Hand-over after a visit to a builder of distribution cabinets for pumping stations and small factories. Each cabinet feeds one load from the mains or a standby generator. They want a three-pole changeover knife switch-disconnector with a lever: supply one, off, supply two, and never both together. It is bare inside a locked indoor cabinet, in dusty air up to 40 °C. We expect 20,000 a year.

**Electrical**
- 690 V AC, 50 Hz, 250 A continuous, switched under load now and then
- IEC 60947-3: 8 kV impulse, 14 kA fault current behind fuses, 8,000 cycles
- Nine connections, each for one M10 lug on 70 to 150 mm² cable
- At most 45 W of heat at 250 A, which is what the cabinet's vents allow

**Fitting**
- Existing panels have four M6 fixings, 178 mm across and 54 mm high
- From the centre of that pattern there are 110 mm to the left, and 250 mm to the right, where the lever must also come off
- At most 200 mm high over the connections, and 170 mm deep without the lever. The lever may rise higher
- The door's inside is 280 mm from the panel and must clear the lever
- At most 3.5 kg, since one fitter holds it up while starting the screws

**Handling**
- At most 180 N at the grip
- No breakage at 390 N on the grip, against the end of travel or a stuck contact
- The lever comes off by hand, so that the person in charge can keep it, and goes back one way only

**Cost and making**
The customer's price leaves us a factory cost of €45. We are a medium-sized switchgear maker with press, moulding, machining, plating and assembly shops. Our regular suppliers cover castings, forgings, sintered and turned parts, springs, extrusions, rubber and standard hardware.

## Design

**What the numbers ask for**

The current fixes the copper and the 8 kV impulse fixes the insulation. The 390 N pull fixes the drive: at 133 mm from the shaft it makes 52 Nm, which must pass through the lever, socket and shaft if a contact sticks. At the end of travel it goes into the stops.

**One shaft, two rows below**

Two ordinary three-pole switches with an interlock would do the job. Stacked, at about 176 mm each over their connections, they need some 350 mm against 200. Side by side, two 168 mm bodies fill 336 of the 360 mm before any lever is fitted.

So I use one shaft. The common terminals leave at the top. The two supplies leave below, one row 30 mm in front of the shaft and the other 30 mm behind it. A blade hinged at the common terminal would be simpler, but it carries current through a hinge and breaks at one place. Instead, each pole gets a straight double-ended knife pair through the middle of the shaft. Turned 45° one way it joins common to rear, and 45° the other way common to front. It is straight, so it cannot join front to rear. At 0 it lies level, with two gaps in series of at least 12 mm each.

**Copper and contact**

Terminals are 25 x 3 mm copper: 250 A / 75 mm² = 3.3 A/mm². Bars 5 mm thick would run cooler but add about 0.3 kg of copper. That uses up most of the mass margin and works against the €45, so 3 mm stays. The short arms of the common contact are 19 mm deep and run at 250 / 57 = 4.4 A/mm².

Two knives, 16 x 3 mm each, straddle the contact. Currents in the same direction pull them together in a fault, so the grip tightens. They carry 2.8 A/mm² along their length and 4.0 at the small centre hole. Each has a 7° ramp at its edges and a bowed stainless spring behind it, for an estimated 41 N at each end. A rib in the rotor holds an open pair 2.4 mm apart, so the 3 mm contact has to spread them and wipes them clean.

Bulk resistance is about 17.5 x (78/75 + 30/57 + 76/88) = 43 µΩ a pole, or 2.7 W at 250 A. The rest of the heat allowance is for contacts and lugs.

**A stack of insulating housings**

Four housings stack along the shaft at 44 mm pole pitch: a left end, two identical middles and a right end. They are compression moulded in BMC, which does not soften with heat as a thermoplastic does. Everything draws along the shaft, with 0.75° draft on the deep walls. Using one middle housing twice saves a mould.

Each seam holds three terminals in pockets. The bars stand 0.2 mm proud, so two M5 tie rods clamp them. The rods are earthed and pass close to live copper, so an 11 mm moulded sleeve surrounds each one and runs 12 mm past the bars into the next housing. With the sleeve wall, the surface path is about 14 mm.

The rotor is three SMC segments joined by six-tooth splines. With 0.06 mm play a flank, the poles follow each other within 0.6°.

**Killing the arc in 170 mm**

Each knife end leaves its contact through a fan of five steel splitters, 1 mm thick. Front and rear both need chutes, since either row may break load. Chutes reaching 73 mm each way, with the panel 80 mm behind the shaft, give 153 mm depth. Cheeks and fronts are arc-resistant SMC, pressed with their slots so that no cut edge is charred. The closed front shields the operator, and gas leaves above and below.

The closed fronts also hide most of the break, and with the lever off nothing else plain would show the position. So a pointer outside the left plate lies along the knives. It sits at the far end from the lever and turns only with all three rotors. Seen from the front, its flag stands 34 mm above or below its place at 0, beside I (rear row), 0 and II (front row), which are still to be printed on the left housing. Its tongue fits the shaft end one way only. The shaft end itself would go onto the first rotor's spline six ways, and one tooth out the flag could stand about 13 mm from 0 with I closed. So it is tried against the I mark, with the rear row closed, before it is glued.

**Holding three positions by hand**

A stored-energy drive would make switching speed independent of the hand, but it adds a second spring mechanism and a lost-motion coupling. The cost aim decided against it, which the last section reverses. A notched cam with sprung rollers holds the positions instead.

Two detents sit opposite each other, so their 535 N peak forces cancel at the shaft. A single one would push its whole force into the bearing. From a closed position to the crest the springs take up 2 x 372 N x 4.4 mm = 3.3 J over 29°, a mean of 6.5 Nm. With an estimated 3.3 Nm of greased contact drag, that is about 75 N at the grip. I estimate the peak at 130 N.

The coils are 3 mm wire, at 8 x 535 x 14 / (π x 27) = 710 MPa on the crest, or about 950 with the factor of 1.34 for the coil's curvature. Each cycle crosses a crest four times, so the wire's grade has still to be chosen and its fatigue worked out for 32,000 loadings. Cam, rollers and slides are sintered, because all their outlines run along one axis and so need no milling at this volume.

**Lever, socket and door**

At an estimated peak near 17 Nm, 180 N needs at least 95 mm of arm, and the door allows 200. The tip stands 166 mm out. The arm leans outward 13.5°, which puts its outer face 207 mm from the centre.

The lever's spigot enters a steel tube with three pressed keys at each end. The fourth place is blank, so it fits one way only. A ball plunger keeps it in. The lever is glass-filled polyamide over a 5 mm steel core. The pins that hold the core in the mould leave four 6.5 mm holes, which would show bare steel, so a glued plastic plug closes each one.

Through their greased bearing alone, cam, socket and core would be poorly earthed. A stainless strip, 12 x 0.5 mm, is clamped to the bearing plate by the upper tie rod and presses on the socket with an estimated 5 N. Whether the 2.75 mm² left beside its hole for the socket pin stands an earth fault until the fuses clear must be worked out from their let-through energy, then tested.

**Feet that meet the old holes**

Two 2 mm zinc-plated steel end plates close the stack and carry the feet, with open slots 8 mm wide for the M6 fixings. The right one has a drawn collar as the cam's bearing. The switch is screwed on at 0, since the pointer stands before the upper left fixing at I and before the lower left one at II.

**Bought parts and assembly**

Rods, nuts, washers, roller axles, spring pin, screw and ball plunger are standard parts.

1. Set splitters and fronts between their cheeks and stake the splitters' tabs.
2. Load knives and springs into the rotors, with contact grease.
3. Build up from the left housing, pole by pole.
4. With the knives still closed to the rear, fit the shaft end and left plate. Try the pointer, which must stand at I, and glue it in. Then fit the cam and detents in the right housing. Press in the coil springs and cover them with the bearing plate.
5. Fit the rods, with the earthing strip under the upper right washer, and tighten them. Pin the socket on the cam through the hole in the strip and plug in the lever.

**Check against the brief**

- Never both supplies: met for the metal parts, as the knives are straight. It is open for an arc that still burns at one row when the knives reach the other, which the stored-energy drive and its stop at 0 must rule out.
- Three positions: open, since the cam holds them but the stored-energy drive must not overrun 0.
- 250 A and 45 W, in dusty air at 40 °C: to be tested. Contact resistance decides it.
- Load switching: missed, since a slow hand can draw out the arc. It needs the stored-energy drive.
- 8 kV, 14 kA and 8,000 cycles: to be tested.
- Nine M10 connections: met, 11 mm holes in 25 mm pads.
- M6 fixings: met, 178 x 54 mm.
- Side room: open until the stored-energy drive has its place. Without it, 95 mm left and 207 mm right, or 231 mm as the lever comes out.
- Height and depth: met, 176 of 200 mm and 153 of 170 mm.
- Door: met, the lever reaches about 246 of the 280 mm.
- Mass: open, about 3.15 kg without the stored-energy drive, which leaves about 0.35 kg for it.
- 180 N at the grip: open, estimated 130 N with the plain detent but not yet worked out for the stored-energy drive.
- 390 N: to be tested. The core reaches about 220 MPa in bending, against a yield of 355, and the arm's lean adds some twist. The moulded splines and stops, which take the same 52 Nm, have still to be worked out.
- Lever off by hand, one way back: met, only a ball plunger of 6 to 12 N holds it, and three keys in four places set the way.
- €45: not costed. The 3 mm bars, the shared middle housing, the sintered cam and the plain detent serve it; the pointer, the earthing strip and the stored-energy drive add to it.

**Knives that a slow hand can hold back**

One change isn't yet in the model that follows, and it holds up the release.

A hesitant hand can slow the knives. With dry contacts the springs may not finish the stroke, so the hand must. An arc or a half-closed contact can then burn the operator, so the stored-energy drive must go in, strong enough for dry contacts but sure to stop at 0 with greased ones. Its room, pull at the grip, mass and cost have to be worked out.

design.py (build123d, millimetres) builds the pieces and their assembly, and ends with product, the parts list, where each made piece names the folder of its shop programs. Its other words: bodies: what moves as one, the first standing still; joins: how the copies of a body hold; joints: a tree, each at 0 in the pose drawn; holds_by: the pair that keeps a setting, or hand, or load; stops: copies that meet at the end of a range; followers: pushed along until they touch; springs: their two ends; order: each copy with the way it comes from, and how far; show: about six seconds of the product at work; stands: false if it is held, hung or bolted down; mounted: what a wall, door or bench holds; comes_out: pulls right out; yearly: how many are made in a year; spec: the ratings, loads, sizes and flows of such a product; tools: tool points with their payload. Part 1 of 2:

FILE: design.py
"""Three-pole changeover knife switch-disconnector, I-0-I, 250 A, 690 V, with a removable side lever."""
from functools import cache
from math import cos, radians, sin, tan

from build123d import *


# Pieces are drawn with Z along the shaft. A half outline lists the corners right of the Y axis: (x, y, radius).
PITCH = 44
POLES = (-PITCH, 0, PITCH)
AXIS = 88  # shaft to the ends of the terminals
THROW = 45  # each side of 0
POSE = -THROW  # lever upright: rear row closed; 45 forward: 0; level: front row closed. It never leans toward the panel
DRAFT = 0.75
PLAY = 0.15

# Terminals: pads to the sizes of lug M10, on 25 mm bar
BAR_W, BAR_T, BOLT_HOLE, BOLT_END = 25, 3, 11, 12.5
ROW = 30  # lower rows, before and behind the shaft
LOWER = [Pos(y, 0) * Rot(0, 0, 180) for y in (-ROW, ROW)]
CRANK_R = 4.5
CRANK = [(50, 0), (58, 4.5), (AXIS, 4.5)]
PAD = [(BAR_W / 2, 43, 0.5), (BAR_W / 2, AXIS, 0.5)]
TOP_TERMINAL = [(12, 20, 3), (16, 24, 3), (29, 24, 5), (41, 26, 5), (41, 43, 4), *PAD]  # two-lobed common contact
# A lower head is keyed against the cable's load by a pegged ear and a notch; the knives meet it 5 degrees after the top one
LOWER_EAR = [(14, 24, 1.5), (14, 30, 1), (21, 30, 1), (21, 43, 1), *PAD]
LOWER_NOTCH = [(-4, 24, 1.5), (6, 28.5, 3), (BAR_W / 2, 35, 1.5), (BAR_W / 2, 38, 0.5), (8.5, 38, 0.8), (8.5, 43, 0.8), *PAD]
EAR_PEG_AT, EAR_PEG_D, EAR_PEG_L, POCKET_PLAY = (13.5, 36.5), 6, 4, 0.1
NIP = 0.2  # the bars stand proud of their pockets, so that the tie rods clamp the three of each seam

# Housings
WIDTH, BODY, CORNER, WALL, WEB = 168, 94, 6, 4, 4
FACE, INSIDE = BODY / 2, BODY / 2 - WALL
END_WEB = 1.5 * PITCH
END_DEPTH = WIDTH / 2 - END_WEB
WINDOW_H, WINDOW_R = 60, 2
CHAMBER = [(9, -23, 3), (29, -INSIDE, 2), (31.5, -INSIDE, 2), (37.5, -37, 2), (INSIDE, -37, 0.6),
           (INSIDE, INSIDE, 2), (29, INSIDE, 2), (9, 23, 3)]
CORE_OUTS = [[(7.5, 26.5, 2), (24, INSIDE, 2)], [(11.5, -INSIDE, 1), (11.5, -34, 1)]]
RODS = [(0, 31.5), (0, -38.5)]
ROD_D, ROD_L, ROD_HOLE, ROD_BOSS = 5, 185, 5.5, 16
SLEEVE_D, SLEEVE_L = 11, 12  # locates the next housing and insulates the rod across the seam
SLEEVE_HOLE = (*RODS[0], SLEEVE_D + 2 * PLAY)
EAR_PEGS = [(side * (ROW - EAR_PEG_AT[0]), -EAR_PEG_AT[1]) for side in (-1, 1)]
JOURNAL, BORE, BEARING_D, END_FLOAT = 35, 35.2, 41.5, 0.25  # greased bearings of the rotors
STUB_D, STUB_SLOT, PLATE_BORE = 24.9, 10, 25.3  # the shaft's ends, and the left plate's bore
END_COLLAR_AT = END_WEB + 12  # the shaft end's collar lies behind the left plate
SLOT_END = 4  # the stub's slot stops just past the axis, so that the pointer's tongue enters one way only
TONGUE_L, TONGUE_DEEP = 15, 3.2
POINTER_R, POINTER_W, POINTER_T, POINTER_GAP, FLAG_L = 50, 12, 3, 1, 10

# Rotor, knives and contact springs
ROTOR_D, ROTOR_W, ROTOR_CORE, ROTOR_CORE_FLOOR = 38, 24, 10, -12.5
DRIVE_DRAFT = 0.55  # little draft on driving faces, for little backlash
SPLINE_ROOT, SPLINE_D, SPLINE_W, SPLINE_TEETH, SPLINE_PLAY = 22, 27, 6, 6, 0.06  # the poles switch within 0.6 degrees
SPLINE_FLOOR, ROTOR_END = 11, 23.6  # from the middle of a pole
SPLINE_L, SPLINE_GAP, END_GAP = ROTOR_END - SPLINE_FLOOR, 0.6, 0.4
KNIFE_L, KNIFE_W, KNIFE_T, KNIFE_PLAY = 100, 16, 3, 0.1
KNIFE = [(2.6, 0, 0), (7.1, 0.55, 0), (KNIFE_W / 2, 1.1, 0), (KNIFE_W / 2, KNIFE_T, 0)]  # flat, 7 degree ramp and lead-in, under contact grease
KNIFE_LIFT = 0.3  # a contact lifts each knife so far off the rotor's rib
RIB = BAR_T / 2 - KNIFE_LIFT
KNIFE_ROOM = 8  # outer wall of a knife's window
PEG_D, PEG_H, PEG_HOLE, NUB_D, NUB_H, NUB_HOLE = 4, 2.5, 4.3, 3, 0.7, 3.2
LEAF_T, LEAF_W, LEAF_R, LEAF_FREE = 0.8, 15, 6.5, 3.8  # free: degrees, which give about 41 N at each end of a closed knife
LEAF_BOW = KNIFE_ROOM - BAR_T / 2 - KNIFE_T - LEAF_T
LEAF = [(-25, 0), (-21, 0), (-5, LEAF_BOW), (5, LEAF_BOW), (21, 0), (25, 0)]

# Arc chutes
CHUTE_W, CHUTE_H, CHUTE_OUT, BOARD = 27, 76, 73, 1.2
CHUTE_IN = CHUTE_W / 2 - BOARD
FRONT_AT, FRONT_TAB, FRONT_TAB_PITCH = 69.5, 7, 30
FAN_R = 59
FAN = [side * (11.5 + 4.5 * k) for side in (1, -1) for k in range(5)]
SPLITTER_T, SPLITTER_TAB, STAKE_W, STAKE_H = 1, 3.6, 5, 0.5
SPLITTER = [(0, 1, 1.5), (6, -5, 3), (7.5, -12, 1), (CHUTE_IN, -12, 1), (CHUTE_IN, 8, 1)]  # V notch
FRONT_W = CHUTE_W + 0.4
SPLITTER_SLOT = (SPLITTER_T + 0.1, SPLITTER_TAB + 2 * PLAY)  # holds a splitter's angle within 2 degrees
FRONT_SLOT = (FRONT_TAB + 2 * PLAY, BOARD + 2 * PLAY)
TAB_END = CHUTE_W / 2 + round(STAKE_H * STAKE_W / SPLITTER_TAB, 1)  # before staking
NECK, NOTCH_IN, NOTCH_OUT = WINDOW_H / 2 - 0.2, INSIDE - 0.5, FACE + 0.1
CHEEK = [(20, 22, 3), (36, 37, 2), (36, NOTCH_IN, 0.6), (NECK, NOTCH_IN, 0), (NECK, NOTCH_OUT, 0),
         (CHUTE_H / 2, NOTCH_OUT, 0.6), (CHUTE_H / 2, CHUTE_OUT, 0.6)]  # ears behind the wall

# End plates: the feet take four M6 screws, which also earth plates and tie rods to the panel
PLATE_T, PLATE_H, PLATE_R, PLATE_FRONT, PLATE_CORNER = 2, 86, 3, -44.5, 2
PLATE_AT = WIDTH / 2 - PLATE_T
PANEL, JOGGLE, FOOT_OUT, FOOT_CORNER = 80, 6.5, 12, 5
FOOT_SLOT, FOOT_SLOT_DEEP, FOOT_PITCH = 8, 10, 54
PLATE = [(PLATE_FRONT, 0), (FACE + 3, 0), (FACE + 3 + JOGGLE, -JOGGLE), (PANEL - PLATE_T / 2, -JOGGLE), (PANEL - PLATE_T / 2, FOOT_OUT)]
ROD_SLOT = [abs(y) for _, y in RODS]
CAM_JOURNAL, BUSH_D, BUSH_H = 28, 28.15, 4  # the right plate has a drawn collar as the cam's bearing
SPRING_WINDOW = 10.4  # and a window over each detent spring

# Index mechanism, greased. The crest is 16 degrees from 0 and the knives touch at 28. From there the springs give 5 to 9 Nm,
# against 3.3 Nm of greased contact drag (4.9 on the ramps), and hold the cam's lugs on their stops
LUG_R, LUG_W = 25.5, 15
FLANK = [(7.9, 15.7, 6), (10, LUG_W / 2, 4)]
CAM = [(0, 17.2, 2), (5.2, 18.3, 3.5), *FLANK, (LUG_R - LUG_W / 2, LUG_W / 2, 1)]  # a quarter, from the notch of 0 to a lug
DETENTS = (-45, 135)
ROLLER_D, ROLLER_L, AXLE_D, AXLE_L, AXLE_HOLE = 10, 4.5, 4, 13.8, 4.12
WELL_DEEP = PLATE_AT - END_WEB - WEB / 2
CAM_T = WELL_DEEP - 2 * END_GAP
CAM_AT = PLATE_AT - END_GAP - CAM_T
FLANK_NORMAL = (Vector(FLANK[1][:2]) - Vector(FLANK[0][:2])).normalized().rotate(Axis.Z, 90)
ROLLER_AT = (FLANK_NORMAL.dot(Vector(FLANK[0][:2])) + ROLLER_D / 2) / FLANK_NORMAL.rotate(Axis.Z, THROW).Y
SLIDE_W, SLIDE_L, SLIDE_T, SLIDE_EYE_T, SLIDE_SEAT, SLIDE_TRAVEL = 22, 14.5, 13.6, 4.4, 7.5, 5  # the cam lifts it 4.4
COIL_D, COIL_WIRE, COIL_TURNS, COIL_L, COIL_FREE = 17, 3, 4, 25.5, 28.3  # 210 N closed, 535 N on the crest
COIL_AT = ROLLER_AT + SLIDE_SEAT + COIL_L / 2

# Socket and spigot
TUBE_D, TUBE_WALL, TUBE_L = 28, 1.5, 64
TUBE_AT = WIDTH / 2 + BUSH_H + 0.5
KEY_R, KEY_AT = 6, 17  # pressed keys: their radius, and their centres from the axis
KEYS = [Rot(0, 0, turn) * Pos(KEY_AT, 0) for turn in (90, 180, 270)]  # none at the rear, so that lever and socket fit one way only
INNER_KEY_L, OUTER_KEY_L, INNER_KEY_TURN = 15, 22, 45
STUB_L, SPIGOT_D, NOSE_L, NOSE_ANGLE = 19, 24.6, 2.5, 20  # the cam's stub, the spigot and its lead-in
FLANGE_D, FLANGE_T = 35, 2.5
SEAT_D, SQUARE, SQUARE_R, SCREW_TAP, SCREW_DRILL = 21, 14, 1.5, 13, 17  # square drive and screw in the lever's core
CATCH_AT, CATCH_TURN, CATCH_HOLE, CATCH_NOSE, CATCH_STROKE = 13, -45, 2.5, 12.2, 0.9  # ball catch
CATCH = Pos(0, 0, -CATCH_AT) * Rot(0, 0, CATCH_TURN) * Rot(0, 90, 0)
CATCH_SEAT = Pos(0, 0, TUBE_L) * CATCH
PIN_D, PIN_L, PIN_AT = 5, 28, 7  # spring pin that keeps the socket on the cam's stub
SOCKET_PIN = Pos(0, 0, PIN_AT) * Rot(-90, 0, 0)
CAM_TURN = DETENTS[0] + POSE
CAM_STUB = Pos(0, 0, TUBE_AT - CAM_AT) * Rot(0, 0, -CAM_TURN)
CAM_PIN = CAM_STUB * SOCKET_PIN

# Earth strip, from the upper tie rod to the socket. It is drawn as fitted; when free it lies 2 mm lower, which gives about 5 N.
# It rides on the blank place between the inner keys
EARTH_T, EARTH_W, EARTH_R, EARTH_PIN_HOLE = 0.5, 12, 1.5, 6.5  # the socket pin goes in through the strip
EARTH_AT = (WIDTH + EARTH_T) / 2
EARTH_ON = (TUBE_D + EARTH_T) / 2
EARTH = [(37, 0), (17, 0), (17, 18), (EARTH_ON, 22), (EARTH_ON, 25), (18, 28.5)]

# Lever: Y runs along the arm from its knee
LEAN, KNEE, HUB_T = 13.5, 15.5, 13
HUB_AT = TUBE_AT + TUBE_L + FLANGE_T + HUB_T / 2
ARM_L, ARM_W, ARM_T, COLLAR_AT = 153, 22, 11, 65
GRIP_W, GRIP_T, GRIP_R, GRIP_WALL, POCKET_FLOOR = 32, 19.5, 12, 3, 4
CORE_T, CORE_W, CORE_L, CORE_R = 5, 16, 109, 7.5  # steel core
CORE = [(CORE_L, 0), (0, 0), (-(KNEE + FLANGE_D) * cos(radians(LEAN)), (KNEE + FLANGE_D) * sin(radians(LEAN)))]
EYE = [(CORE_W / 2, 13.5, 2.5), (14.5, 7, 4), (14.5, -7, 4), (7, -14.5, 4)]
COVER = (HUB_T - CORE_T) / 2
SPIGOT_TOP = FLANGE_T + COVER + CORE_T - 0.4  # short of the core's face, so that the screw clamps it
CORE_PINS = [(32, 6.5), (97, 6.5)]  # holes left by the pins that hold the core in the mould
PLUG_D, PLUG_T = 10, 1  # heads of the plugs that close them
ARM = Pos(0, KNEE) * Rot(LEAN, 0, 0)
HUB = ARM.inverse()

WASHER_T, LOCK_T, BIG_WASHER_T = 1, 1.2, 1.5
FLIP = Rot(0, 180, 0)
UP = (Align.CENTER, Align.CENTER, Align.MIN)
DOWN = (Align.CENTER, Align.CENTER, Align.MAX)


def whole(half, left=None):
    return [*half, *[(-x, y, r) for x, y, r in reversed(left or half) if x]]


def outline(half, left=None):
    """The face of a half outline and its mirror image, or that of another half."""
    corners = whole(half, left)
    with BuildSketch() as face:
        with BuildLine():
            Polyline([(x, y) for x, y, _ in corners], close=True)
        make_face()
        for x, y, r in corners:
            if r:
                fillet(face.vertices().sort_by_distance((x, y, 0))[0], r)
    return face.sketch


def slope(depth, angle=DRAFT):
    return depth * tan(radians(angle))


def drafted(sketch, start, end):
    """A prism from z = start to z = end, which narrows toward its end."""
    prisms = [Solid.extrude_taper(face, (0, 0, abs(end - start)), DRAFT) for face in sketch.faces()]
    return [Pos(0, 0, start) * (prism if end > start else prism.mirror(Plane.XY)) for prism in prisms]


def tapered(sketch, start, length, angle):
    """A prism of a curved outline from z = start downward, whose sides lean in by the angle."""
    with BuildPart() as prism:
        extrude(sketch, amount=-length)
        draft(prism.faces().filter_by(Plane.XY, reverse=True), Plane.XY, -angle)
    return Pos(0, 0, start) * prism.part


def pin(d, start, end, mode=Mode.ADD):
    """A round boss or cored hole from z = start to z = end, where it has narrowed to d."""
    length = abs(end - start)
    with Locations(Pos(0, 0, start) * (Rot() if end > start else FLIP)):
        Cone(d / 2 + slope(length), d / 2, length, align=UP, mode=mode)


def bent(line, thickness, radius, width):
    """A strip bent along its middle line, given as (y, z) corners."""
    with BuildPart() as strip:
        with BuildLine(Plane.YZ) as path:
            FilletPolyline(line, radius=radius + thickness / 2)
        with BuildSketch(Plane.XZ.offset(-line[0][0])):
            Rectangle(width, thickness)
        sweep(path=path.wire())
    return strip.part


def splined(grow=0):
    """The section at the tip of the shaft's couplings, grown all round."""
    with BuildSketch() as section:
        with PolarLocations(SPLINE_ROOT / 2, SPLINE_TEETH):
            Rectangle(SPLINE_ROOT / 2, SPLINE_W + 2 * grow)
        Circle(SPLINE_ROOT / 2 + grow)
        with Locations(Rot(0, 0, 90)):
            Circle(SPLINE_D / 2 + grow, mode=Mode.INTERSECT)
        fillet(section.vertices(), 0.5)
    return section.sketch


def spline(start, play=0):
    """A moulded plug, or with play the room for it, from z = start downward."""
    return tapered(splined(play + slope(SPLINE_L, DRIVE_DRAFT)), start, SPLINE_L, DRIVE_DRAFT)


@cache
def pole_side(depth):
    """Half a pole's chamber, from the middle of a web to the seam."""
    floor = WEB / 2
    with BuildSketch() as body:
        RectangleRounded(BODY, BODY, CORNER)
    with BuildSketch() as ledges:
        with GridLocations(2 * INSIDE - 5, WINDOW_H + 6, 2, 2):
            RectangleRounded(8, 4, 1)
    with BuildPart() as side:
        add(drafted(body.sketch, 0, depth))
        for room in (CHAMBER, *CORE_OUTS):
            add(drafted(outline(room), depth, floor), mode=Mode.SUBTRACT)
        with BuildSketch(Plane.YZ.offset(-FACE), Plane.YZ.offset(FACE)) as window:
            with Locations((0, floor)):
                Trapezoid(WINDOW_H + 2 * slope(depth), depth, 90 + DRAFT, align=(Align.CENTER, Align.MIN))
            fillet(window.vertices().group_by(Axis.Y)[0], WINDOW_R)
        extrude(amount=2 * WALL, both=True, mode=Mode.SUBTRACT)
        add(drafted(ledges.sketch, floor, (PITCH - CHUTE_W) / 2 - 2 * PLAY))  # centre the chutes
        pin(BEARING_D, floor, (PITCH - ROTOR_W) / 2 - END_FLOAT)
        pin(BORE, (PITCH - ROTOR_W) / 2, 0, Mode.SUBTRACT)
        with Locations(RODS):
            pin(ROD_BOSS, floor, depth)
    return side.part


@cache
def pocket_side():
    """The half chamber that holds the three terminals."""
    seam = (PITCH + BAR_T) / 2
    bars = [outline(TOP_TERMINAL), LOWER[0] * outline(LOWER_NOTCH, LOWER_EAR), LOWER[1] * outline(LOWER_EAR, LOWER_NOTCH)]
    with BuildPart() as side:
        add(pole_side(seam - NIP))
        with BuildSketch(Plane.XY.offset(seam)):
            add(bars)
            offset(amount=POCKET_PLAY)
        extrude(amount=-BAR_T, mode=Mode.SUBTRACT)
        with Locations(EAR_PEGS):
            pin(EAR_PEG_D - 2 * slope(EAR_PEG_L + BAR_T), seam - BAR_T, seam + EAR_PEG_L)
        with Locations(RODS):
            pin(SLEEVE_D - 2 * slope(SLEEVE_L + BAR_T), seam - BAR_T, seam + SLEEVE_L)
            pin(ROD_HOLE, seam + SLEEVE_L, 0, Mode.SUBTRACT)
    return side.part


@cache
def closing_side():
    """The half chamber that clamps the terminals."""
    seam = (PITCH - BAR_T) / 2
    with BuildPart() as side:
        add(pole_side(seam))
        with Locations(EAR_PEGS):
            pin(EAR_PEG_D, seam, seam - EAR_PEG_L - 0.5, Mode.SUBTRACT)
        with Locations(RODS):
            pin(SLEEVE_D, seam, seam - SLEEVE_L - 0.5, Mode.SUBTRACT)
            pin(ROD_HOLE, seam, 0, Mode.SUBTRACT)
    return side.part


@cache
def end_side():
    """The outer room of an end housing, with the recess for the plate."""
    seat = END_DEPTH - PLATE_T
    with BuildSketch() as body:
        RectangleRounded(BODY, BODY, CORNER)
    with BuildSketch() as room:
        RectangleRounded(PLATE_H - 3, PLATE_H - 3, 3)
    with BuildPart() as side:
        add(drafted(body.sketch, 0, END_DEPTH))
        add(drafted(room.sketch, END_DEPTH, WEB / 2), mode=Mode.SUBTRACT)
        with BuildSketch(Plane.XY.offset(seat)):
            with Locations((PLATE_FRONT - 2 * PLAY, 0)):
                RectangleRounded(2 * BODY, PLATE_H + 4 * PLAY, PLATE_CORNER, align=(Align.MIN, Align.CENTER))
        extrude(amount=PLATE_T, mode=Mode.SUBTRACT)
        with Locations(RODS):
            pin(ROD_BOSS - 2, WEB / 2, seat)
    return side.part


def make_left_housing():
    boss = END_COLLAR_AT - END_GAP - END_WEB
    with BuildPart() as housing:
        add([pocket_side(), end_side().mirror(Plane.XY)])
        pin(BEARING_D, -WEB / 2, -boss)
        pin(BORE, -boss, 0, Mode.SUBTRACT)
        with Locations(RODS):
            pin(ROD_HOLE, -END_DEPTH, 0, Mode.SUBTRACT)
    return housing.part


def make_middle_housing():
    with BuildPart() as housing:
        add([pocket_side(), FLIP * closing_side()])
    return housing.part


def make_right_housing():
    """Its outer room has the well of the cam and the guides of the detents, whose ends are the stops"""
    seat, floor = END_DEPTH - PLATE_T, WEB / 2
    stop = LUG_R * sin(radians(THROW)) + slope(CAM_T + END_GAP)
    coils = 2 * (COIL_AT + COIL_L / 2 + slope((WELL_DEEP + COIL_D) / 2))
    with BuildSketch() as walls:
        Rectangle(SLIDE_W + 3 * WALL, 2 * BODY, rotation=DETENTS[0])
        RectangleRounded(PLATE_H, PLATE_H, 3, mode=Mode.INTERSECT)
    with BuildSketch() as well:
        Circle(LUG_R + 0.3)
        Rectangle(BODY, 2 * stop, rotation=DETENTS[0], mode=Mode.INTERSECT)
        fillet(well.vertices().filter_by(lambda v: abs(v.Y) > 0.01), 0.5)
    with BuildSketch() as guide:
        RectangleRounded(SLIDE_W + 0.55, 2 * (ROLLER_AT + SLIDE_L + SLIDE_TRAVEL + slope(WELL_DEEP)), 0.5, rotation=DETENTS[0])
    with BuildSketch() as spring_room:
        RectangleRounded(COIL_D + 1.1, coils, 0.5, rotation=DETENTS[0])
    with BuildSketch() as trough:
        with PolarLocations(COIL_AT, 2, DETENTS[0] + 90):
            RectangleRounded(coils - 2 * COIL_AT, SPRING_WINDOW + 0.4, 0.5)
    with BuildPart() as housing:
        add([end_side(), FLIP * closing_side()])
        pin(2 * (LUG_R + WALL), floor, seat)
        add(drafted(walls.sketch, floor, seat))
        for room in (well, guide, spring_room):
            add(drafted(room.sketch, seat, floor), mode=Mode.SUBTRACT)
        add(drafted(trough.sketch, seat, seat - (WELL_DEEP + COIL_D) / 2 - PLAY), mode=Mode.SUBTRACT)
        pin(BORE, floor, 0, Mode.SUBTRACT)
        with Locations(RODS):
            pin(ROD_HOLE, END_DEPTH, 0, Mode.SUBTRACT)
    return housing.part


def make_end_plate(bore=PLATE_BORE):
    with BuildPart() as plate:
        add(bent(PLATE, PLATE_T, PLATE_R, PLATE_H))
        fillet(plate.edges().filter_by(Axis.Z).group_by(Axis.Y)[0], PLATE_CORNER)
        fillet(plate.edges().filter_by(Axis.Y).group_by(Axis.Z)[-1], FOOT_CORNER)
        with BuildSketch():
            Circle(bore / 2)
            with PolarLocations(sum(ROD_SLOT) / 2, 2):
                SlotCenterToCenter(ROD_SLOT[1] - ROD_SLOT[0], ROD_HOLE)
        extrude(amount=PLATE_T, both=True, mode=Mode.SUBTRACT)
        with BuildSketch(Plane.XZ.offset(-PANEL)):
            with Locations((-FOOT_PITCH / 2, FOOT_OUT), (FOOT_PITCH / 2, FOOT_OUT)):
                SlotOverall(2 * FOOT_SLOT_DEEP, FOOT_SLOT, rotation=90)
        extrude(amount=PLATE_T, mode=Mode.SUBTRACT)
    return plate.part


def make_bearing_plate():
    collar = ring(BUSH_D + PLATE_T, BUSH_D, BUSH_H)
    with BuildPart() as plate:
        add(make_end_plate(BUSH_D))
        with Locations((0, 0, PLATE_T / 2)):
            add(collar)
        with BuildSketch():
            with PolarLocations(COIL_AT, 2, DETENTS[0]):
                RectangleRounded(COIL_L + 1, SPRING_WINDOW, 1)
        extrude(amount=PLATE_T, both=True, mode=Mode.SUBTRACT)
    return plate.part


def terminal(halves, hole, cranked):
    face = outline(*halves)
    with BuildPart() as bar:
        with BuildSketch():
            add(face)
            for x, y, d in [(0, AXIS - BOLT_END, BOLT_HOLE), hole]:
                with Locations((x, y)):
                    Circle(d / 2, mode=Mode.SUBTRACT)
        extrude(amount=BAR_W if cranked else BAR_T / 2, both=True)
        if cranked:
            add(bent([(0, 0), *CRANK], BAR_T, CRANK_R, BODY), mode=Mode.INTERSECT)
    return bar.part


def lower_head(hand):
    """The halves of a lower terminal and its hole, with the ear to the right (1) or the left (-1)."""
    return [LOWER_EAR, LOWER_NOTCH][::hand], (hand * EAR_PEG_AT[0], EAR_PEG_AT[1], EAR_PEG_D + 2 * POCKET_PLAY)


def make_top_terminal():
    return terminal([TOP_TERMINAL], SLEEVE_HOLE, cranked=False)


def make_cranked_top_terminal():
    return terminal([TOP_TERMINAL], SLEEVE_HOLE, cranked=True)


def make_lower_terminal():
    return terminal(*lower_head(1), cranked=False)


def make_cranked_lower_terminal():
    return terminal(*lower_head(1), cranked=True)


def make_mirrored_lower_terminal():
    return terminal(*lower_head(-1), cranked=True)


def make_rotor():
    """One pole's length of the shaft: a splined plug below, its mate above, and two knife windows with a rib between."""
    rim, shoulder = ROTOR_W / 2 - 0.3, ROTOR_END + SPLINE_GAP - PITCH
    with BuildPart() as rotor:
        with BuildSketch(Plane.XZ):
            Polygon((0, shoulder), (JOURNAL / 2, shoulder), (JOURNAL / 2, -ROTOR_W / 2), (ROTOR_D / 2, -rim), (ROTOR_D / 2, rim),
                    (JOURNAL / 2, ROTOR_W / 2), (JOURNAL / 2, ROTOR_END), (0, ROTOR_END), align=None)
        revolve(axis=Axis.Z)
        add(spline(shoulder))
        pin(ROTOR_CORE, shoulder - SPLINE_L, ROTOR_CORE_FLOOR, Mode.SUBTRACT)
        add(spline(ROTOR_END, SPLINE_PLAY), mode=Mode.SUBTRACT)
        with BuildSketch(Plane.YZ):
            with GridLocations(0, KNIFE_ROOM + RIB, 1, 2):
                RectangleRounded(KNIFE_W + 2 * KNIFE_PLAY, KNIFE_ROOM - RIB, 0.5)
        extrude(amount=ROTOR_D / 2 + 1, both=True, taper=-DRIVE_DRAFT, mode=Mode.SUBTRACT)
        Cylinder(PEG_D / 2, 2 * (RIB + PEG_H))
        with Locations(Pos(0, 0, -KNIFE_ROOM), Pos(0, 0, KNIFE_ROOM)):
            Cylinder(NUB_D / 2, 2 * NUB_H)
    return rotor.part


def make_shaft_end():
    """Turns with the first rotor's plug and closes the bore of the left plate."""
    mouth = END_COLLAR_AT + ROTOR_END - 2 * PITCH
    collar, face = END_COLLAR_AT + END_GAP - PLATE_AT, END_COLLAR_AT + 1 - WIDTH / 2
    with BuildSketch() as slot:
        with Locations((SLOT_END, 0)):
            Rectangle(2 * ROTOR_D, STUB_SLOT, align=(Align.MAX, Align.CENTER))
    with BuildPart() as end:
        pin(JOURNAL - 2 * slope(mouth), 0, mouth)
        pin(ROTOR_D, 0, collar)
        pin(STUB_D, collar, face)
        add(spline(mouth, SPLINE_PLAY), mode=Mode.SUBTRACT)
        add(drafted(slot.sketch, face, -1.5), mode=Mode.SUBTRACT)
    return end.part


def make_pointer():
    """Lies along the knives, outside the left plate. The flag at its tip faces the front."""
    seat = 1  # the shaft end's face lies so far inside the plate's
    with BuildSketch() as flag:
        with Locations((-POINTER_R, 0)):
            Rectangle(POINTER_T, POINTER_W, align=(Align.MIN, Align.CENTER))
    with BuildPart() as pointer:
        with Locations((0, 0, seat)):
            Cylinder(STUB_D / 2, seat + POINTER_GAP + POINTER_T, align=DOWN)
        with Locations((0, 0, -POINTER_GAP)):
            Box(POINTER_R, POINTER_W, POINTER_T, align=(Align.MAX, Align.CENTER, Align.MAX))
        with Locations((SLOT_END - PLAY, 0, seat)):
            Box(TONGUE_L, STUB_SLOT - 2 * PLAY, TONGUE_DEEP, align=(Align.MAX, Align.CENTER, Align.MIN))
        add(drafted(flag.sketch, -POINTER_GAP, -POINTER_GAP - FLAG_L))
    return pointer.part


def make_knife():
    """The face at z = 0 is the contact face."""
    section = outline(KNIFE)
    with BuildPart() as knife:
        extrude(Plane.YZ * section, amount=KNIFE_L / 2, both=True)
        Hole(PEG_HOLE / 2)
    return knife.part


def make_contact_spring():
    with BuildPart() as leaf:
        add(bent(LEAF, LEAF_T, LEAF_R, LEAF_W))
        ends = leaf.edges().filter_by(Axis.Z).group_by(Axis.Y)
        fillet(ends[0] + ends[-1], 2 * LEAF_T)
        Hole(NUB_HOLE / 2)
    return leaf.part


def make_chute_cheek():
    face = outline(CHEEK)
    with BuildPart() as cheek:
        with BuildSketch():
            add(face)
            with Locations([Rot(0, 0, a) * Pos(0, FAN_R) for a in FAN]):
                Rectangle(*SPLITTER_SLOT, mode=Mode.SUBTRACT)
            with Locations((0, FRONT_AT)), GridLocations(FRONT_TAB_PITCH, 0, 3, 1):
                Rectangle(*FRONT_SLOT, mode=Mode.SUBTRACT)
        extrude(amount=BOARD)
    return cheek.part


def make_chute_front():
    with BuildPart() as front:
        with BuildSketch():
            Rectangle(2 * CHUTE_IN, CHUTE_H)
            with GridLocations(0, FRONT_TAB_PITCH, 1, 3):
                Rectangle(FRONT_W, FRONT_TAB)
        extrude(amount=BOARD / 2, both=True)
    return front.part


def make_splitter(staked=True):
    face = outline(SPLITTER)
    with BuildPart() as splitter:
        with BuildSketch():
            add(face)
            with PolarLocations(CHUTE_IN, 2):
                Rectangle(BOARD if staked else TAB_END - CHUTE_IN, SPLITTER_TAB, align=(Align.MIN, Align.CENTER))
            if staked:
                with GridLocations(CHUTE_W + STAKE_H, 0, 2, 1):
                    Rectangle(STAKE_H, STAKE_W)
        extrude(amount=SPLITTER_T / 2, both=True)
    return splitter.part


def fluted(d):
    """The section that fits between the socket's keys."""
    with BuildSketch() as section:
        with Locations(Rot(0, 0, 90)):
            Circle(d / 2)
        with Locations(KEYS):
            Circle(KEY_R + (TUBE_D - d) / 2, mode=Mode.SUBTRACT)
        fillet(section.vertices(), 1)
    return section.sketch


def make_index_cam(drilled=True):
    """Two notched lobes and two stop lugs, between a plug for the rotor and a round journal with the socket's stub."""
    disc = outline([*[(x, -y, r) for x, y, r in CAM], (LUG_R, 0, 1), *CAM[::-1]])
    plug, stub = Rot(0, 0, POSE - CAM_TURN) * splined(), CAM_STUB * Rot(0, 0, INNER_KEY_TURN) * fluted(STUB_D)
    with BuildPart() as cam:
        extrude(disc, amount=CAM_T)
        extrude(plug, amount=PITCH + SPLINE_FLOOR + SPLINE_GAP - CAM_AT)
        Cylinder(CAM_JOURNAL / 2, TUBE_AT - CAM_AT, align=UP)
        extrude(stub, amount=STUB_L)
        if drilled:
            with Locations(CAM_PIN):
                Hole(PIN_D / 2)
    return cam.part


def make_detent_slide():
    """A roller turns on each side of its eye."""
    with BuildPart() as slide:
        with BuildSketch() as section:
            with Locations((0, SLIDE_L)):
                Rectangle(SLIDE_W, SLIDE_L + 0.6, align=(Align.CENTER, Align.MAX))
            Circle(ROLLER_D / 2 + 0.4, mode=Mode.SUBTRACT)
            with Locations((0, SLIDE_SEAT)):
                Rectangle(COIL_D + 0.8, SLIDE_L, align=(Align.CENTER, Align.MIN), mode=Mode.SUBTRACT)
            fillet([v for v in section.vertices() if abs(v.Y) > 0.1], 0.4)
        extrude(amount=SLIDE_T / 2, both=True)
        with BuildSketch():
            Circle(AXLE_D)
            Rectangle(ROLLER_D + 2, SLIDE_SEAT, align=(Align.CENTER, Align.MIN))
            Circle(AXLE_HOLE / 2, mode=Mode.SUBTRACT)
        extrude(amount=SLIDE_EYE_T / 2, both=True)
    return slide.part


def ring(outside, bore, height):
    with BuildPart() as part:
        Cylinder(outside / 2, height, align=UP)
        Hole(bore / 2)
    return part.part


def make_detent_spring():
    return ring(COIL_D, COIL_D - 2 * COIL_WIRE, COIL_L)


def keyed_bar(inset):
    """What the socket's skin encloses, so far under its outside: keys are pressed in at each end."""
    with BuildPart() as punch:
        with BuildSketch(Plane.XZ):
            SlotCenterToCenter(2 * TUBE_L, 2 * (KEY_R + inset), rotation=90)
            split(bisect_by=Plane.YZ)
        revolve(axis=Axis.Z)
    with BuildPart() as bar:
        Cylinder(TUBE_D / 2 - inset, TUBE_L, align=UP)
        for z, turn in ((INNER_KEY_L - TUBE_L, INNER_KEY_TURN), (2 * TUBE_L - OUTER_KEY_L, 0)):
            with Locations(Pos(0, 0, z) * Rot(0, 0, turn)), Locations(KEYS):
                add(punch.part, mode=Mode.SUBTRACT)
        skin = bar.faces().sort_by(SortBy.AREA)[-1]
        rims = [e for f in bar.faces() if f != skin and f.geom_type != GeomType.PLANE for e in f.edges() if e in skin.edges()]
        fillet(rims, 2 - inset)
    return bar.part


def make_socket(pressed=True):
    with BuildPart() as socket:
        if pressed:
            add(keyed_bar(0))
            add(keyed_bar(TUBE_WALL), mode=Mode.SUBTRACT)
        else:
            add(ring(TUBE_D, TUBE_D - 2 * TUBE_WALL, TUBE_L))
        with Locations(CATCH_SEAT):
            Cylinder(CATCH_HOLE / 2, TUBE_D, align=UP, mode=Mode.SUBTRACT)
        with Locations(SOCKET_PIN):
            Hole(PIN_D / 2)
    return socket.part


def make_earth_strip():
    with BuildPart() as strip:
        add(bent(EARTH, EARTH_T, EARTH_R, EARTH_W))
        with Locations((0, RODS[0][1], 0)):
            Cylinder(ROD_HOLE / 2, 4 * EARTH_T, mode=Mode.SUBTRACT)
        with Locations(Pos(0, EARTH[1][0], TUBE_AT + PIN_AT - EARTH_AT) * Rot(90, 0, 0)):
            Cylinder(EARTH_PIN_HOLE / 2, 4 * EARTH_T, mode=Mode.SUBTRACT)
    return strip.part


def make_spigot(tapped=True):
    section, nose = fluted(SPIGOT_D), fluted(SPIGOT_D - 2 * PLAY)
    with BuildPart() as spigot:
        extrude(section, amount=-OUTER_KEY_L)
        add(tapered(nose, -OUTER_KEY_L, NOSE_L, NOSE_ANGLE))
        Cylinder(FLANGE_D / 2, FLANGE_T, align=UP)
        Cylinder(SEAT_D / 2, FLANGE_T + COVER, align=UP)
        with BuildSketch():
            RectangleRounded(SQUARE - 0.1, SQUARE - 0.1, SQUARE_R)
        extrude(amount=SPIGOT_TOP)
        if tapped:
            with Locations((0, 0, SPIGOT_TOP)):
                Hole(3, SCREW_TAP)  # M6
                Hole(2.5, SCREW_DRILL)
            with Locations(CATCH):
                Hole(2.5)  # M5
    return spigot.part


def make_lever_core():
    plan = outline([(CORE_W / 2, ARM_L, 0), *EYE])
    with BuildPart() as core:
        add(bent(CORE, CORE_T, CORE_R, FLANGE_D))
        extrude(HUB * plan, amount=ARM_L, both=True, mode=Mode.INTERSECT)
        fillet(core.edges().filter_by(Axis.Z).group_by(Axis.Y)[-1], CORE_T / 2)
        with BuildSketch(HUB):
            RectangleRounded(SQUARE, SQUARE, SQUARE_R)
        extrude(amount=CORE_T, both=True, mode=Mode.SUBTRACT)
    return core.part


def make_lever():
    plan = outline([(ARM_W / 2, -4, 0), (ARM_W / 2, COLLAR_AT, 20), (GRIP_W / 2, ARM_L, GRIP_R)])
    hollow = outline([(ARM_W / 2 - GRIP_WALL, COLLAR_AT + 8, 7), (GRIP_W / 2 - GRIP_WALL, ARM_L - GRIP_WALL, GRIP_R - GRIP_WALL)])
    with BuildSketch() as deep:
        add(hollow)
        split(bisect_by=Plane.XZ.offset(-CORE_L - GRIP_WALL), keep=Keep.BOTTOM)
    with BuildSketch() as shank:
        with Locations((0, COLLAR_AT / 2)):
            SlotOverall(COLLAR_AT - 12, ARM_W - 8, rotation=90)
    with BuildPart() as pockets:
        add(drafted(hollow, GRIP_T / 2, POCKET_FLOOR) + drafted(deep.sketch, GRIP_T / 2, GRIP_WALL / 2) + drafted(shank.sketch, ARM_T / 2, POCKET_FLOOR))
        for y, d in CORE_PINS:
            with Locations((0, y)):
                pin(d, ARM_T / 2, CORE_T / 2)
    with BuildPart() as collar:
        with BuildSketch(Plane.XZ.offset(-COLLAR_AT)):
            RectangleRounded(ARM_W + 3, ARM_T + 3, 2)
        extrude(amount=1.1, both=True)
        fillet(collar.edges().filter_by(Plane.XZ), 1)
    with BuildPart() as lever:
        add(drafted(plan, 0, GRIP_T) + drafted(plan, 0, -GRIP_T))
        with BuildSketch(Plane.YZ):
            Polygon((-KNEE, 0), (ARM_L + 1, 0), (ARM_L + 1, GRIP_T / 2), (COLLAR_AT, ARM_T / 2), (-KNEE, ARM_T / 2), align=None)
            mirror(about=Plane.XZ)
        extrude(amount=GRIP_W, both=True, mode=Mode.INTERSECT)
        fillet([e for e in lever.edges() if min(abs(v.Z) for v in e.vertices()) > 5 and (e.center().Y > ARM_L - 1 or abs(e.center().X) > 1)], 0.8)
        add(collar.part)
        add([pockets.part, pockets.part.mirror(Plane.XY)], mode=Mode.SUBTRACT)
        with Locations(HUB):
            Cylinder(FLANGE_D / 2, HUB_T)
            Cylinder(SEAT_D / 2, HUB_T, mode=Mode.SUBTRACT)
            with Locations(Pos(0, 0, CORE_T / 2), FLIP * Pos(0, 0, CORE_T / 2)):  # seats on the bare core
                Cone(SEAT_D / 2 + 0.5, SEAT_D / 2 + 2, COVER, align=UP, mode=Mode.SUBTRACT)
        add(make_lever_core(), mode=Mode.SUBTRACT)
    return lever.part


def make_lever_plug():
    """The head seats on a pocket's floor, and the stub fills the hole over the core."""
    with BuildPart() as plug:
        Cylinder(PLUG_D / 2, PLUG_T, align=UP)
        Cylinder(CORE_PINS[0][1] / 2 - PLAY, POCKET_FLOOR - CORE_T / 2 - 0.1, align=DOWN)
    return plug.part


def make_roller():
    return ring(ROLLER_D, AXLE_HOLE, ROLLER_L)


def make_roller_axle():
    with BuildPart() as axle:
        Cylinder(AXLE_D / 2, AXLE_L)
        chamfer(axle.edges().filter_by(GeomType.CIRCLE), 0.3)
    return axle.part


def make_socket_pin():
    with BuildPart() as spring_pin:
        Cylinder(PIN_D / 2, PIN_L, align=DOWN)
        chamfer(spring_pin.edges().filter_by(GeomType.CIRCLE), 1, 0.5)
        Hole(PIN_D / 2 - 1)
        Box(0.6, PIN_D, PIN_L, align=(Align.CENTER, Align.MAX, Align.MAX), mode=Mode.SUBTRACT)
    return spring_pin.part


def make_tie_rod():
    with BuildPart() as rod:
        Cylinder(ROD_D / 2, ROD_L, align=DOWN)
        chamfer(rod.edges().filter_by(GeomType.CIRCLE), 0.6)
    return rod.part


def make_washer():
    return ring(10, 5.3, WASHER_T)


def make_spring_washer():
    with BuildPart() as washer:
        add(ring(9.2, 5.1, LOCK_T))
        with Locations(Location((4.6, 0, LOCK_T / 2), (30, 0, 0))):
            Box(4.6, 0.3, 4 * LOCK_T, mode=Mode.SUBTRACT)
    return washer.part


def make_nut():
    with BuildPart() as nut:
        Cylinder(4.65, 4.7, align=UP)
        chamfer(nut.edges().filter_by(GeomType.CIRCLE), 0.6)
        with BuildSketch():
            RegularPolygon(4, 6, major_radius=False)
        extrude(amount=4.7, mode=Mode.INTERSECT)
        Hole(ROD_D / 2)
    return nut.part


def make_lever_washer():
    return ring(20, 6.4, BIG_WASHER_T)


def make_lever_screw():
    with BuildPart() as screw:
        with BuildSketch(Plane.XZ):
            with BuildLine():
                Polyline((2.2, 3.3), (0, 3.3), (0, -12), (2.4, -12), (3, -11.4), (3, 0), (5.25, 0), (5.25, 0.5))
                RadiusArc((5.25, 0.5), (2.2, 3.3), -6)
            make_face()
        revolve(axis=Axis.Z)
        with BuildSketch(Plane.XY.offset(3.3)):
            RegularPolygon(2, 6, major_radius=False)
        extrude(amount=-2, mode=Mode.SUBTRACT)
    return screw.part


def make_catch_body():
    with BuildPart() as body:
        Cylinder(2.5, 12, align=DOWN)
        chamfer(body.edges().filter_by(GeomType.CIRCLE), 0.4)
        Cylinder(1.46, 0.2, align=DOWN, mode=Mode.SUBTRACT)  # rolled in, keeps the ball
        with Locations((0, 0, -0.18)):
            Cylinder(1.55, 7.2, align=DOWN, mode=Mode.SUBTRACT)
        with Locations((0, 0, -12)):
            Box(10, 0.8, 0.9, align=UP, mode=Mode.SUBTRACT)
    return body.part


def make_catch_ball():
    with BuildPart() as ball:
        with Locations((0, 0, CATCH_STROKE - 1.5)):
            Sphere(1.5)
    return ball.part


def at(x, turn=0):
    """A place on the shaft: Z along it, Y up, then turned about it."""
    return Pos(x, 0, AXIS) * Plane.YZ.location * Rot(0, 0, turn)


SIDES = (FLIP, Rot())  # left, right
KNIVES = [at(x, POSE) * side * Pos(0, 0, BAR_T / 2) for x in POLES for side in SIDES]
CHUTES = [at(x, turn) for x in POLES for turn in (90, -90)]  # the rear contacts have chutes of their own, between the feet
SLIDES = [at(PLATE_AT - WELL_DEEP / 2, turn) * Pos(0, ROLLER_AT) for turn in DETENTS]
ROLLERS = [place * side * Pos(0, 0, SLIDE_T / 2 - ROLLER_L) for place in SLIDES for side in SIDES]
ROD_ENDS = [at(0) * side * Pos(*rod, WIDTH / 2) for side in SIDES for rod in RODS]
ROD_ENDS[2] = ROD_ENDS[2] * Pos(0, 0, EARTH_T)  # the earth strip lies under the upper right washer
PLUGS = [at(HUB_AT) * ARM * side * Pos(0, y, POCKET_FLOOR) for side in SIDES for y, _ in CORE_PINS]
SPIGOT = at(TUBE_AT + TUBE_L)
PLUNGER = SPIGOT * CATCH * Pos(0, 0, CATCH_NOSE)

if __name__ == "__main__":
    middle, rotor, knife, leaf = make_middle_housing(), make_rotor(), make_knife(), make_contact_spring()
    cranked_top, lower = make_cranked_top_terminal(), make_lower_terminal()
    cranked_lower, mirrored_lower = make_cranked_lower_terminal(), make_mirrored_lower_terminal()
    cheek, front, splitter = make_chute_cheek(), make_chute_front(), make_splitter()
    assembly = Compound(children=[
        at(-END_WEB) * make_left_housing(),  # Left housing-1
        *[at(x) * middle for x in (-PITCH / 2, PITCH / 2)],  # Middle housing
        at(END_WEB) * make_right_housing(),  # Right housing-1
        at(-PLATE_AT - PLATE_T / 2, -90) * FLIP * make_end_plate(),  # End plate-1
        at(PLATE_AT + PLATE_T / 2, -90) * make_bearing_plate(),  # Bearing plate-1
        at(0) * make_top_terminal(),  # Top terminal-1
        *[at(0) * side * Pos(0, 0, PITCH) * cranked_top for side in SIDES],  # Cranked top terminal
        *[at(0) * row * side * lower for side, row in zip(SIDES, LOWER)],  # Lower terminal
        *[at(0) * row * side * Pos(0, 0, PITCH) * cranked_lower for side, row in zip(SIDES, LOWER)],  # Cranked lower terminal
        *[at(0) * row * side * Pos(0, 0, PITCH) * mirrored_lower for side, row in zip(SIDES, LOWER[::-1])],  # Mirrored lower terminal
        *[at(x, POSE) * rotor for x in POLES],  # Rotor
        at(-END_COLLAR_AT, POSE) * make_shaft_end(),  # Shaft end-1
        at(-WIDTH / 2, POSE) * make_pointer(),  # Pointer-1
        *[place * knife for place in KNIVES],  # Contact knife
        *[place * Pos(0, 0, KNIFE_T + LEAF_T / 2) * Rot(0, 0, 90) * leaf for place in KNIVES],  # Contact spring
        *[place * side * Pos(0, 0, CHUTE_IN) * cheek for place in CHUTES for side in SIDES],  # Chute cheek
        *[place * Pos(0, FRONT_AT) * Plane.ZX.location * front for place in CHUTES],  # Chute front
        *[place * Rot(0, 0, a) * Pos(0, FAN_R) * Rot(0, 90, 0) * splitter for place in CHUTES for a in FAN],  # Splitter
        at(CAM_AT, CAM_TURN) * make_index_cam(),  # Index cam-1
        *[place * make_roller() for place in ROLLERS],  # Roller
        *[place * make_roller_axle() for place in SLIDES],  # Roller axle
        *[place * make_detent_slide() for place in SLIDES],  # Detent slide
        *[place * Pos(0, SLIDE_SEAT) * Rot(-90, 0, 0) * make_detent_spring() for place in SLIDES],  # Detent spring
        at(TUBE_AT) * make_socket(),  # Socket-1
        at(EARTH_AT) * make_earth_strip(),  # Earth strip-1
        at(TUBE_AT) * SOCKET_PIN * Pos(0, 0, PIN_L / 2) * make_socket_pin(),  # Socket pin-1
        SPIGOT * make_spigot(),  # Spigot-1
        PLUNGER * make_catch_body(),  # Catch body-1
        PLUNGER * make_catch_ball(),  # Catch ball-1
        at(HUB_AT) * ARM * make_lever_core(),  # Lever core-1
        at(HUB_AT) * ARM * make_lever(),  # Lever-1
        *[place * make_lever_plug() for place in PLUGS],  # Lever plug
        at(HUB_AT + CORE_T / 2) * make_lever_washer(),  # Lever washer-1
        at(HUB_AT + CORE_T / 2 + BIG_WASHER_T) * make_lever_screw(),  # Lever screw-1
        *[at(ROD_L / 2) * Pos(*rod) * make_tie_rod() for rod in RODS],  # Tie rod
        *[place * make_washer() for place in ROD_ENDS],  # Washer
        *[place * Pos(0, 0, WASHER_T) * make_spring_washer() for place in ROD_ENDS],  # Spring washer
        *[place * Pos(0, 0, WASHER_T + LOCK_T) * make_nut() for place in ROD_ENDS],  # Nut
    ])


def point(place, x=0, y=0, z=0):
    return list((place * Pos(x, y, z)).position)


def way(place, x=0, y=0, z=0):
    return list((place * Pos(x, y, z)).position - place.position)


def copies(name, *numbers):
    return [f"{name}-{n}" for n in numbers]


RIGHT, LEFT = [1, 0, 0], [-1, 0, 0]
TERMINALS = [["Cranked top terminal-1", "Cranked lower terminal-1", "Mirrored lower terminal-1"],  # top, front, rear
             ["Top terminal-1", "Lower terminal-1", "Lower terminal-2"],
             ["Cranked top terminal-2", "Mirrored lower terminal-2", "Cranked lower terminal-2"]]


def put(names, side=RIGHT, travel=60):
    return {"put": names, "from": side, "travel": travel}


def splitters(chute):
    return copies("Splitter", *range((chute - 1) * len(FAN) + 1, chute * len(FAN) + 1))


def chute_steps(n):
    return {"group": f"chute {n}", "steps": [
        {"put": [f"Chute cheek-{2 * n - 1}"]}, put([*splitters(n), f"Chute front-{n}"], travel=10), put([f"Chute cheek-{2 * n}"], travel=10)]}


def pole_steps(n, housing):
    """Each knife slides in over its peg and drops onto it; its spring follows and snaps onto the nub."""
    top, front, rear = TERMINALS[n - 1]
    pack, rotor = [{"put": [f"Rotor-{n}"]}], at(0, POSE)
    for k, side in ((2 * n - 1, -1), (2 * n, 1)):
        pack += [{"put": [f"Contact knife-{k}"], "path": [[side * PEG_H, 0, 0], way(rotor, x=-80)]}, put([f"Contact spring-{k}"], way(rotor, x=-1), 80)]
    pack += [put([top], [0, 0, 1], 30), put([rear], [0, 0, -1], 30)]
    return [{"group": f"rotor {n}", "steps": pack}, chute_steps(2 * n - 1), chute_steps(2 * n),
            put([f"@rotor {n}", f"@chute {2 * n - 1}", f"@chute {2 * n}", front]), put([housing])]


def detent_steps(n):
    return {"group": f"detent {n}", "steps": [
        {"put": [f"Detent slide-{n}"]}, put([f"Roller axle-{n}"], travel=20), put([f"Roller-{2 * n - 1}"], LEFT, 10), put([f"Roller-{2 * n}"], RIGHT, 10)]}


def made(name, material, finish, **more):
    return {name: {"folder": name.lower().replace(" ", "_"), "material": material, "finish": finish, **more}}


BEIGE, YELLOW, PALE = "#efc596 plastic", "#d2bd32 plastic", "#e2ddd2 plastic"
UNPLUG = OUTER_KEY_L + NOSE_L
BALL_PLUNGER = "ball plunger M5 x 12, slot, steel, 6 to 12 N"

product = {
    "name": "Three-pole changeover knife switch-disconnector 250 A",
    "yearly": 20000,
    "pieces": {
        **made("Left housing", "BMC", BEIGE),
        **made("Middle housing", "BMC", BEIGE),
        **made("Right housing", "BMC", BEIGE),
        **made("End plate", "structural steel S355", "zinc steel"),
        **made("Bearing plate", "structural steel S355", "zinc steel"),
        **made("Top terminal", "copper ETP", "silver"),
        **made("Cranked top terminal", "copper ETP", "silver"),
        **made("Lower terminal", "copper ETP", "silver"),
        **made("Cranked lower terminal", "copper ETP", "silver"),
        **made("Mirrored lower terminal", "copper ETP", "silver"),
        **made("Rotor", "SMC", PALE),
        **made("Shaft end", "BMC", PALE),
        **made("Pointer", "PA6-GF30", "black plastic"),
        **made("Contact knife", "copper ETP", "silver"),
        **made("Contact spring", "stainless spring steel 301", "stainless steel", flexible=True),
        **made("Chute cheek", "SMC", YELLOW),
        **made("Chute front", "SMC", YELLOW),
        **made("Splitter", "steel DC01", "zinc steel", set=True),
        **made("Index cam", "sintered steel", "blackened steel"),
        **made("Roller", "sintered steel", "blackened steel"),
        **made("Detent slide", "sintered steel", "blackened steel"),
        **made("Detent spring", "spring steel", "blackened steel"),
        **made("Socket", "mild steel S235", "zinc steel"),
        **made("Earth strip", "stainless spring steel 301", "stainless steel", flexible=True),
        **made("Spigot", "sintered steel", "zinc steel"),
        **made("Lever core", "structural steel S355", "blackened steel"),
        **made("Lever", "PA6-GF30", "black plastic"),
        **made("Lever plug", "PA6-GF30", "black plastic"),
        "Roller axle": {"bought": "hardened needle roller 4 x 13.8, DIN 5402-3", "material": "hardened steel", "finish": "ground steel", "grams": 1.4},
        "Catch body": {"bought": BALL_PLUNGER, "material": "mild steel", "finish": "blackened steel", "grams": 1.4,
                       "threads": [{"male": True, "d": 5, "pitch": 0.8, "from": [0, 0, -12], "to": [0, 0, 0]}]},
        "Catch ball": {"bought": BALL_PLUNGER, "material": "hardened steel", "finish": "hardened steel", "grams": 0.11},
        "Lever washer": {"bought": "large or penny washer M6, 20 x 1.5, zinc steel", "material": "mild steel", "finish": "zinc steel", "grams": 3.3},
        "Socket pin": {"bought": "slotted spring pin ISO 8752 5 x 28, heavy duty, 17.54 kN", "material": "spring steel",
                       "finish": "oiled spring steel", "grams": 2.6},
        "Lever screw": {"bought": "ISO7380 M6x12"},
        "Tie rod": {"bought": f"ROD M5x{ROD_L}", "finish": "zinc steel"},
        "Washer": {"bought": "ISO7089 M5", "finish": "zinc steel"},
        "Spring washer": {"bought": "spring lock washer M5, DIN 127 B, 5.1 x 9.2 x 1.2", "material": "zinc steel", "finish": "zinc steel", "grams": 0.36},
        "Nut": {"bought": "ISO4032 M5", "finish": "zinc steel"},
    },
    "bodies": {
        "frame": ["Left housing-1"],
        "shaft": [*copies("Rotor", 1, 2, 3), *copies("Contact spring", *range(1, 7)), "Shaft end-1", "Pointer-1", "Index cam-1", "Socket-1", "Socket pin-1"],
        "lever": ["Spigot-1", "Lever core-1", "Lever-1", "Lever washer-1", "Lever screw-1", "Catch body-1", *copies("Lever plug", 1, 2, 3, 4)],
        "ball": ["Catch ball-1"],
        **{f"knife {n}": [f"Contact knife-{n}"] for n in range(1, 7)},
        **{f"detent {n}": [f"Detent slide-{n}", f"Roller axle-{n}"] for n in (1, 2)},
        **{f"roller {n}": [f"Roller-{n}"] for n in range(1, 5)},
    },
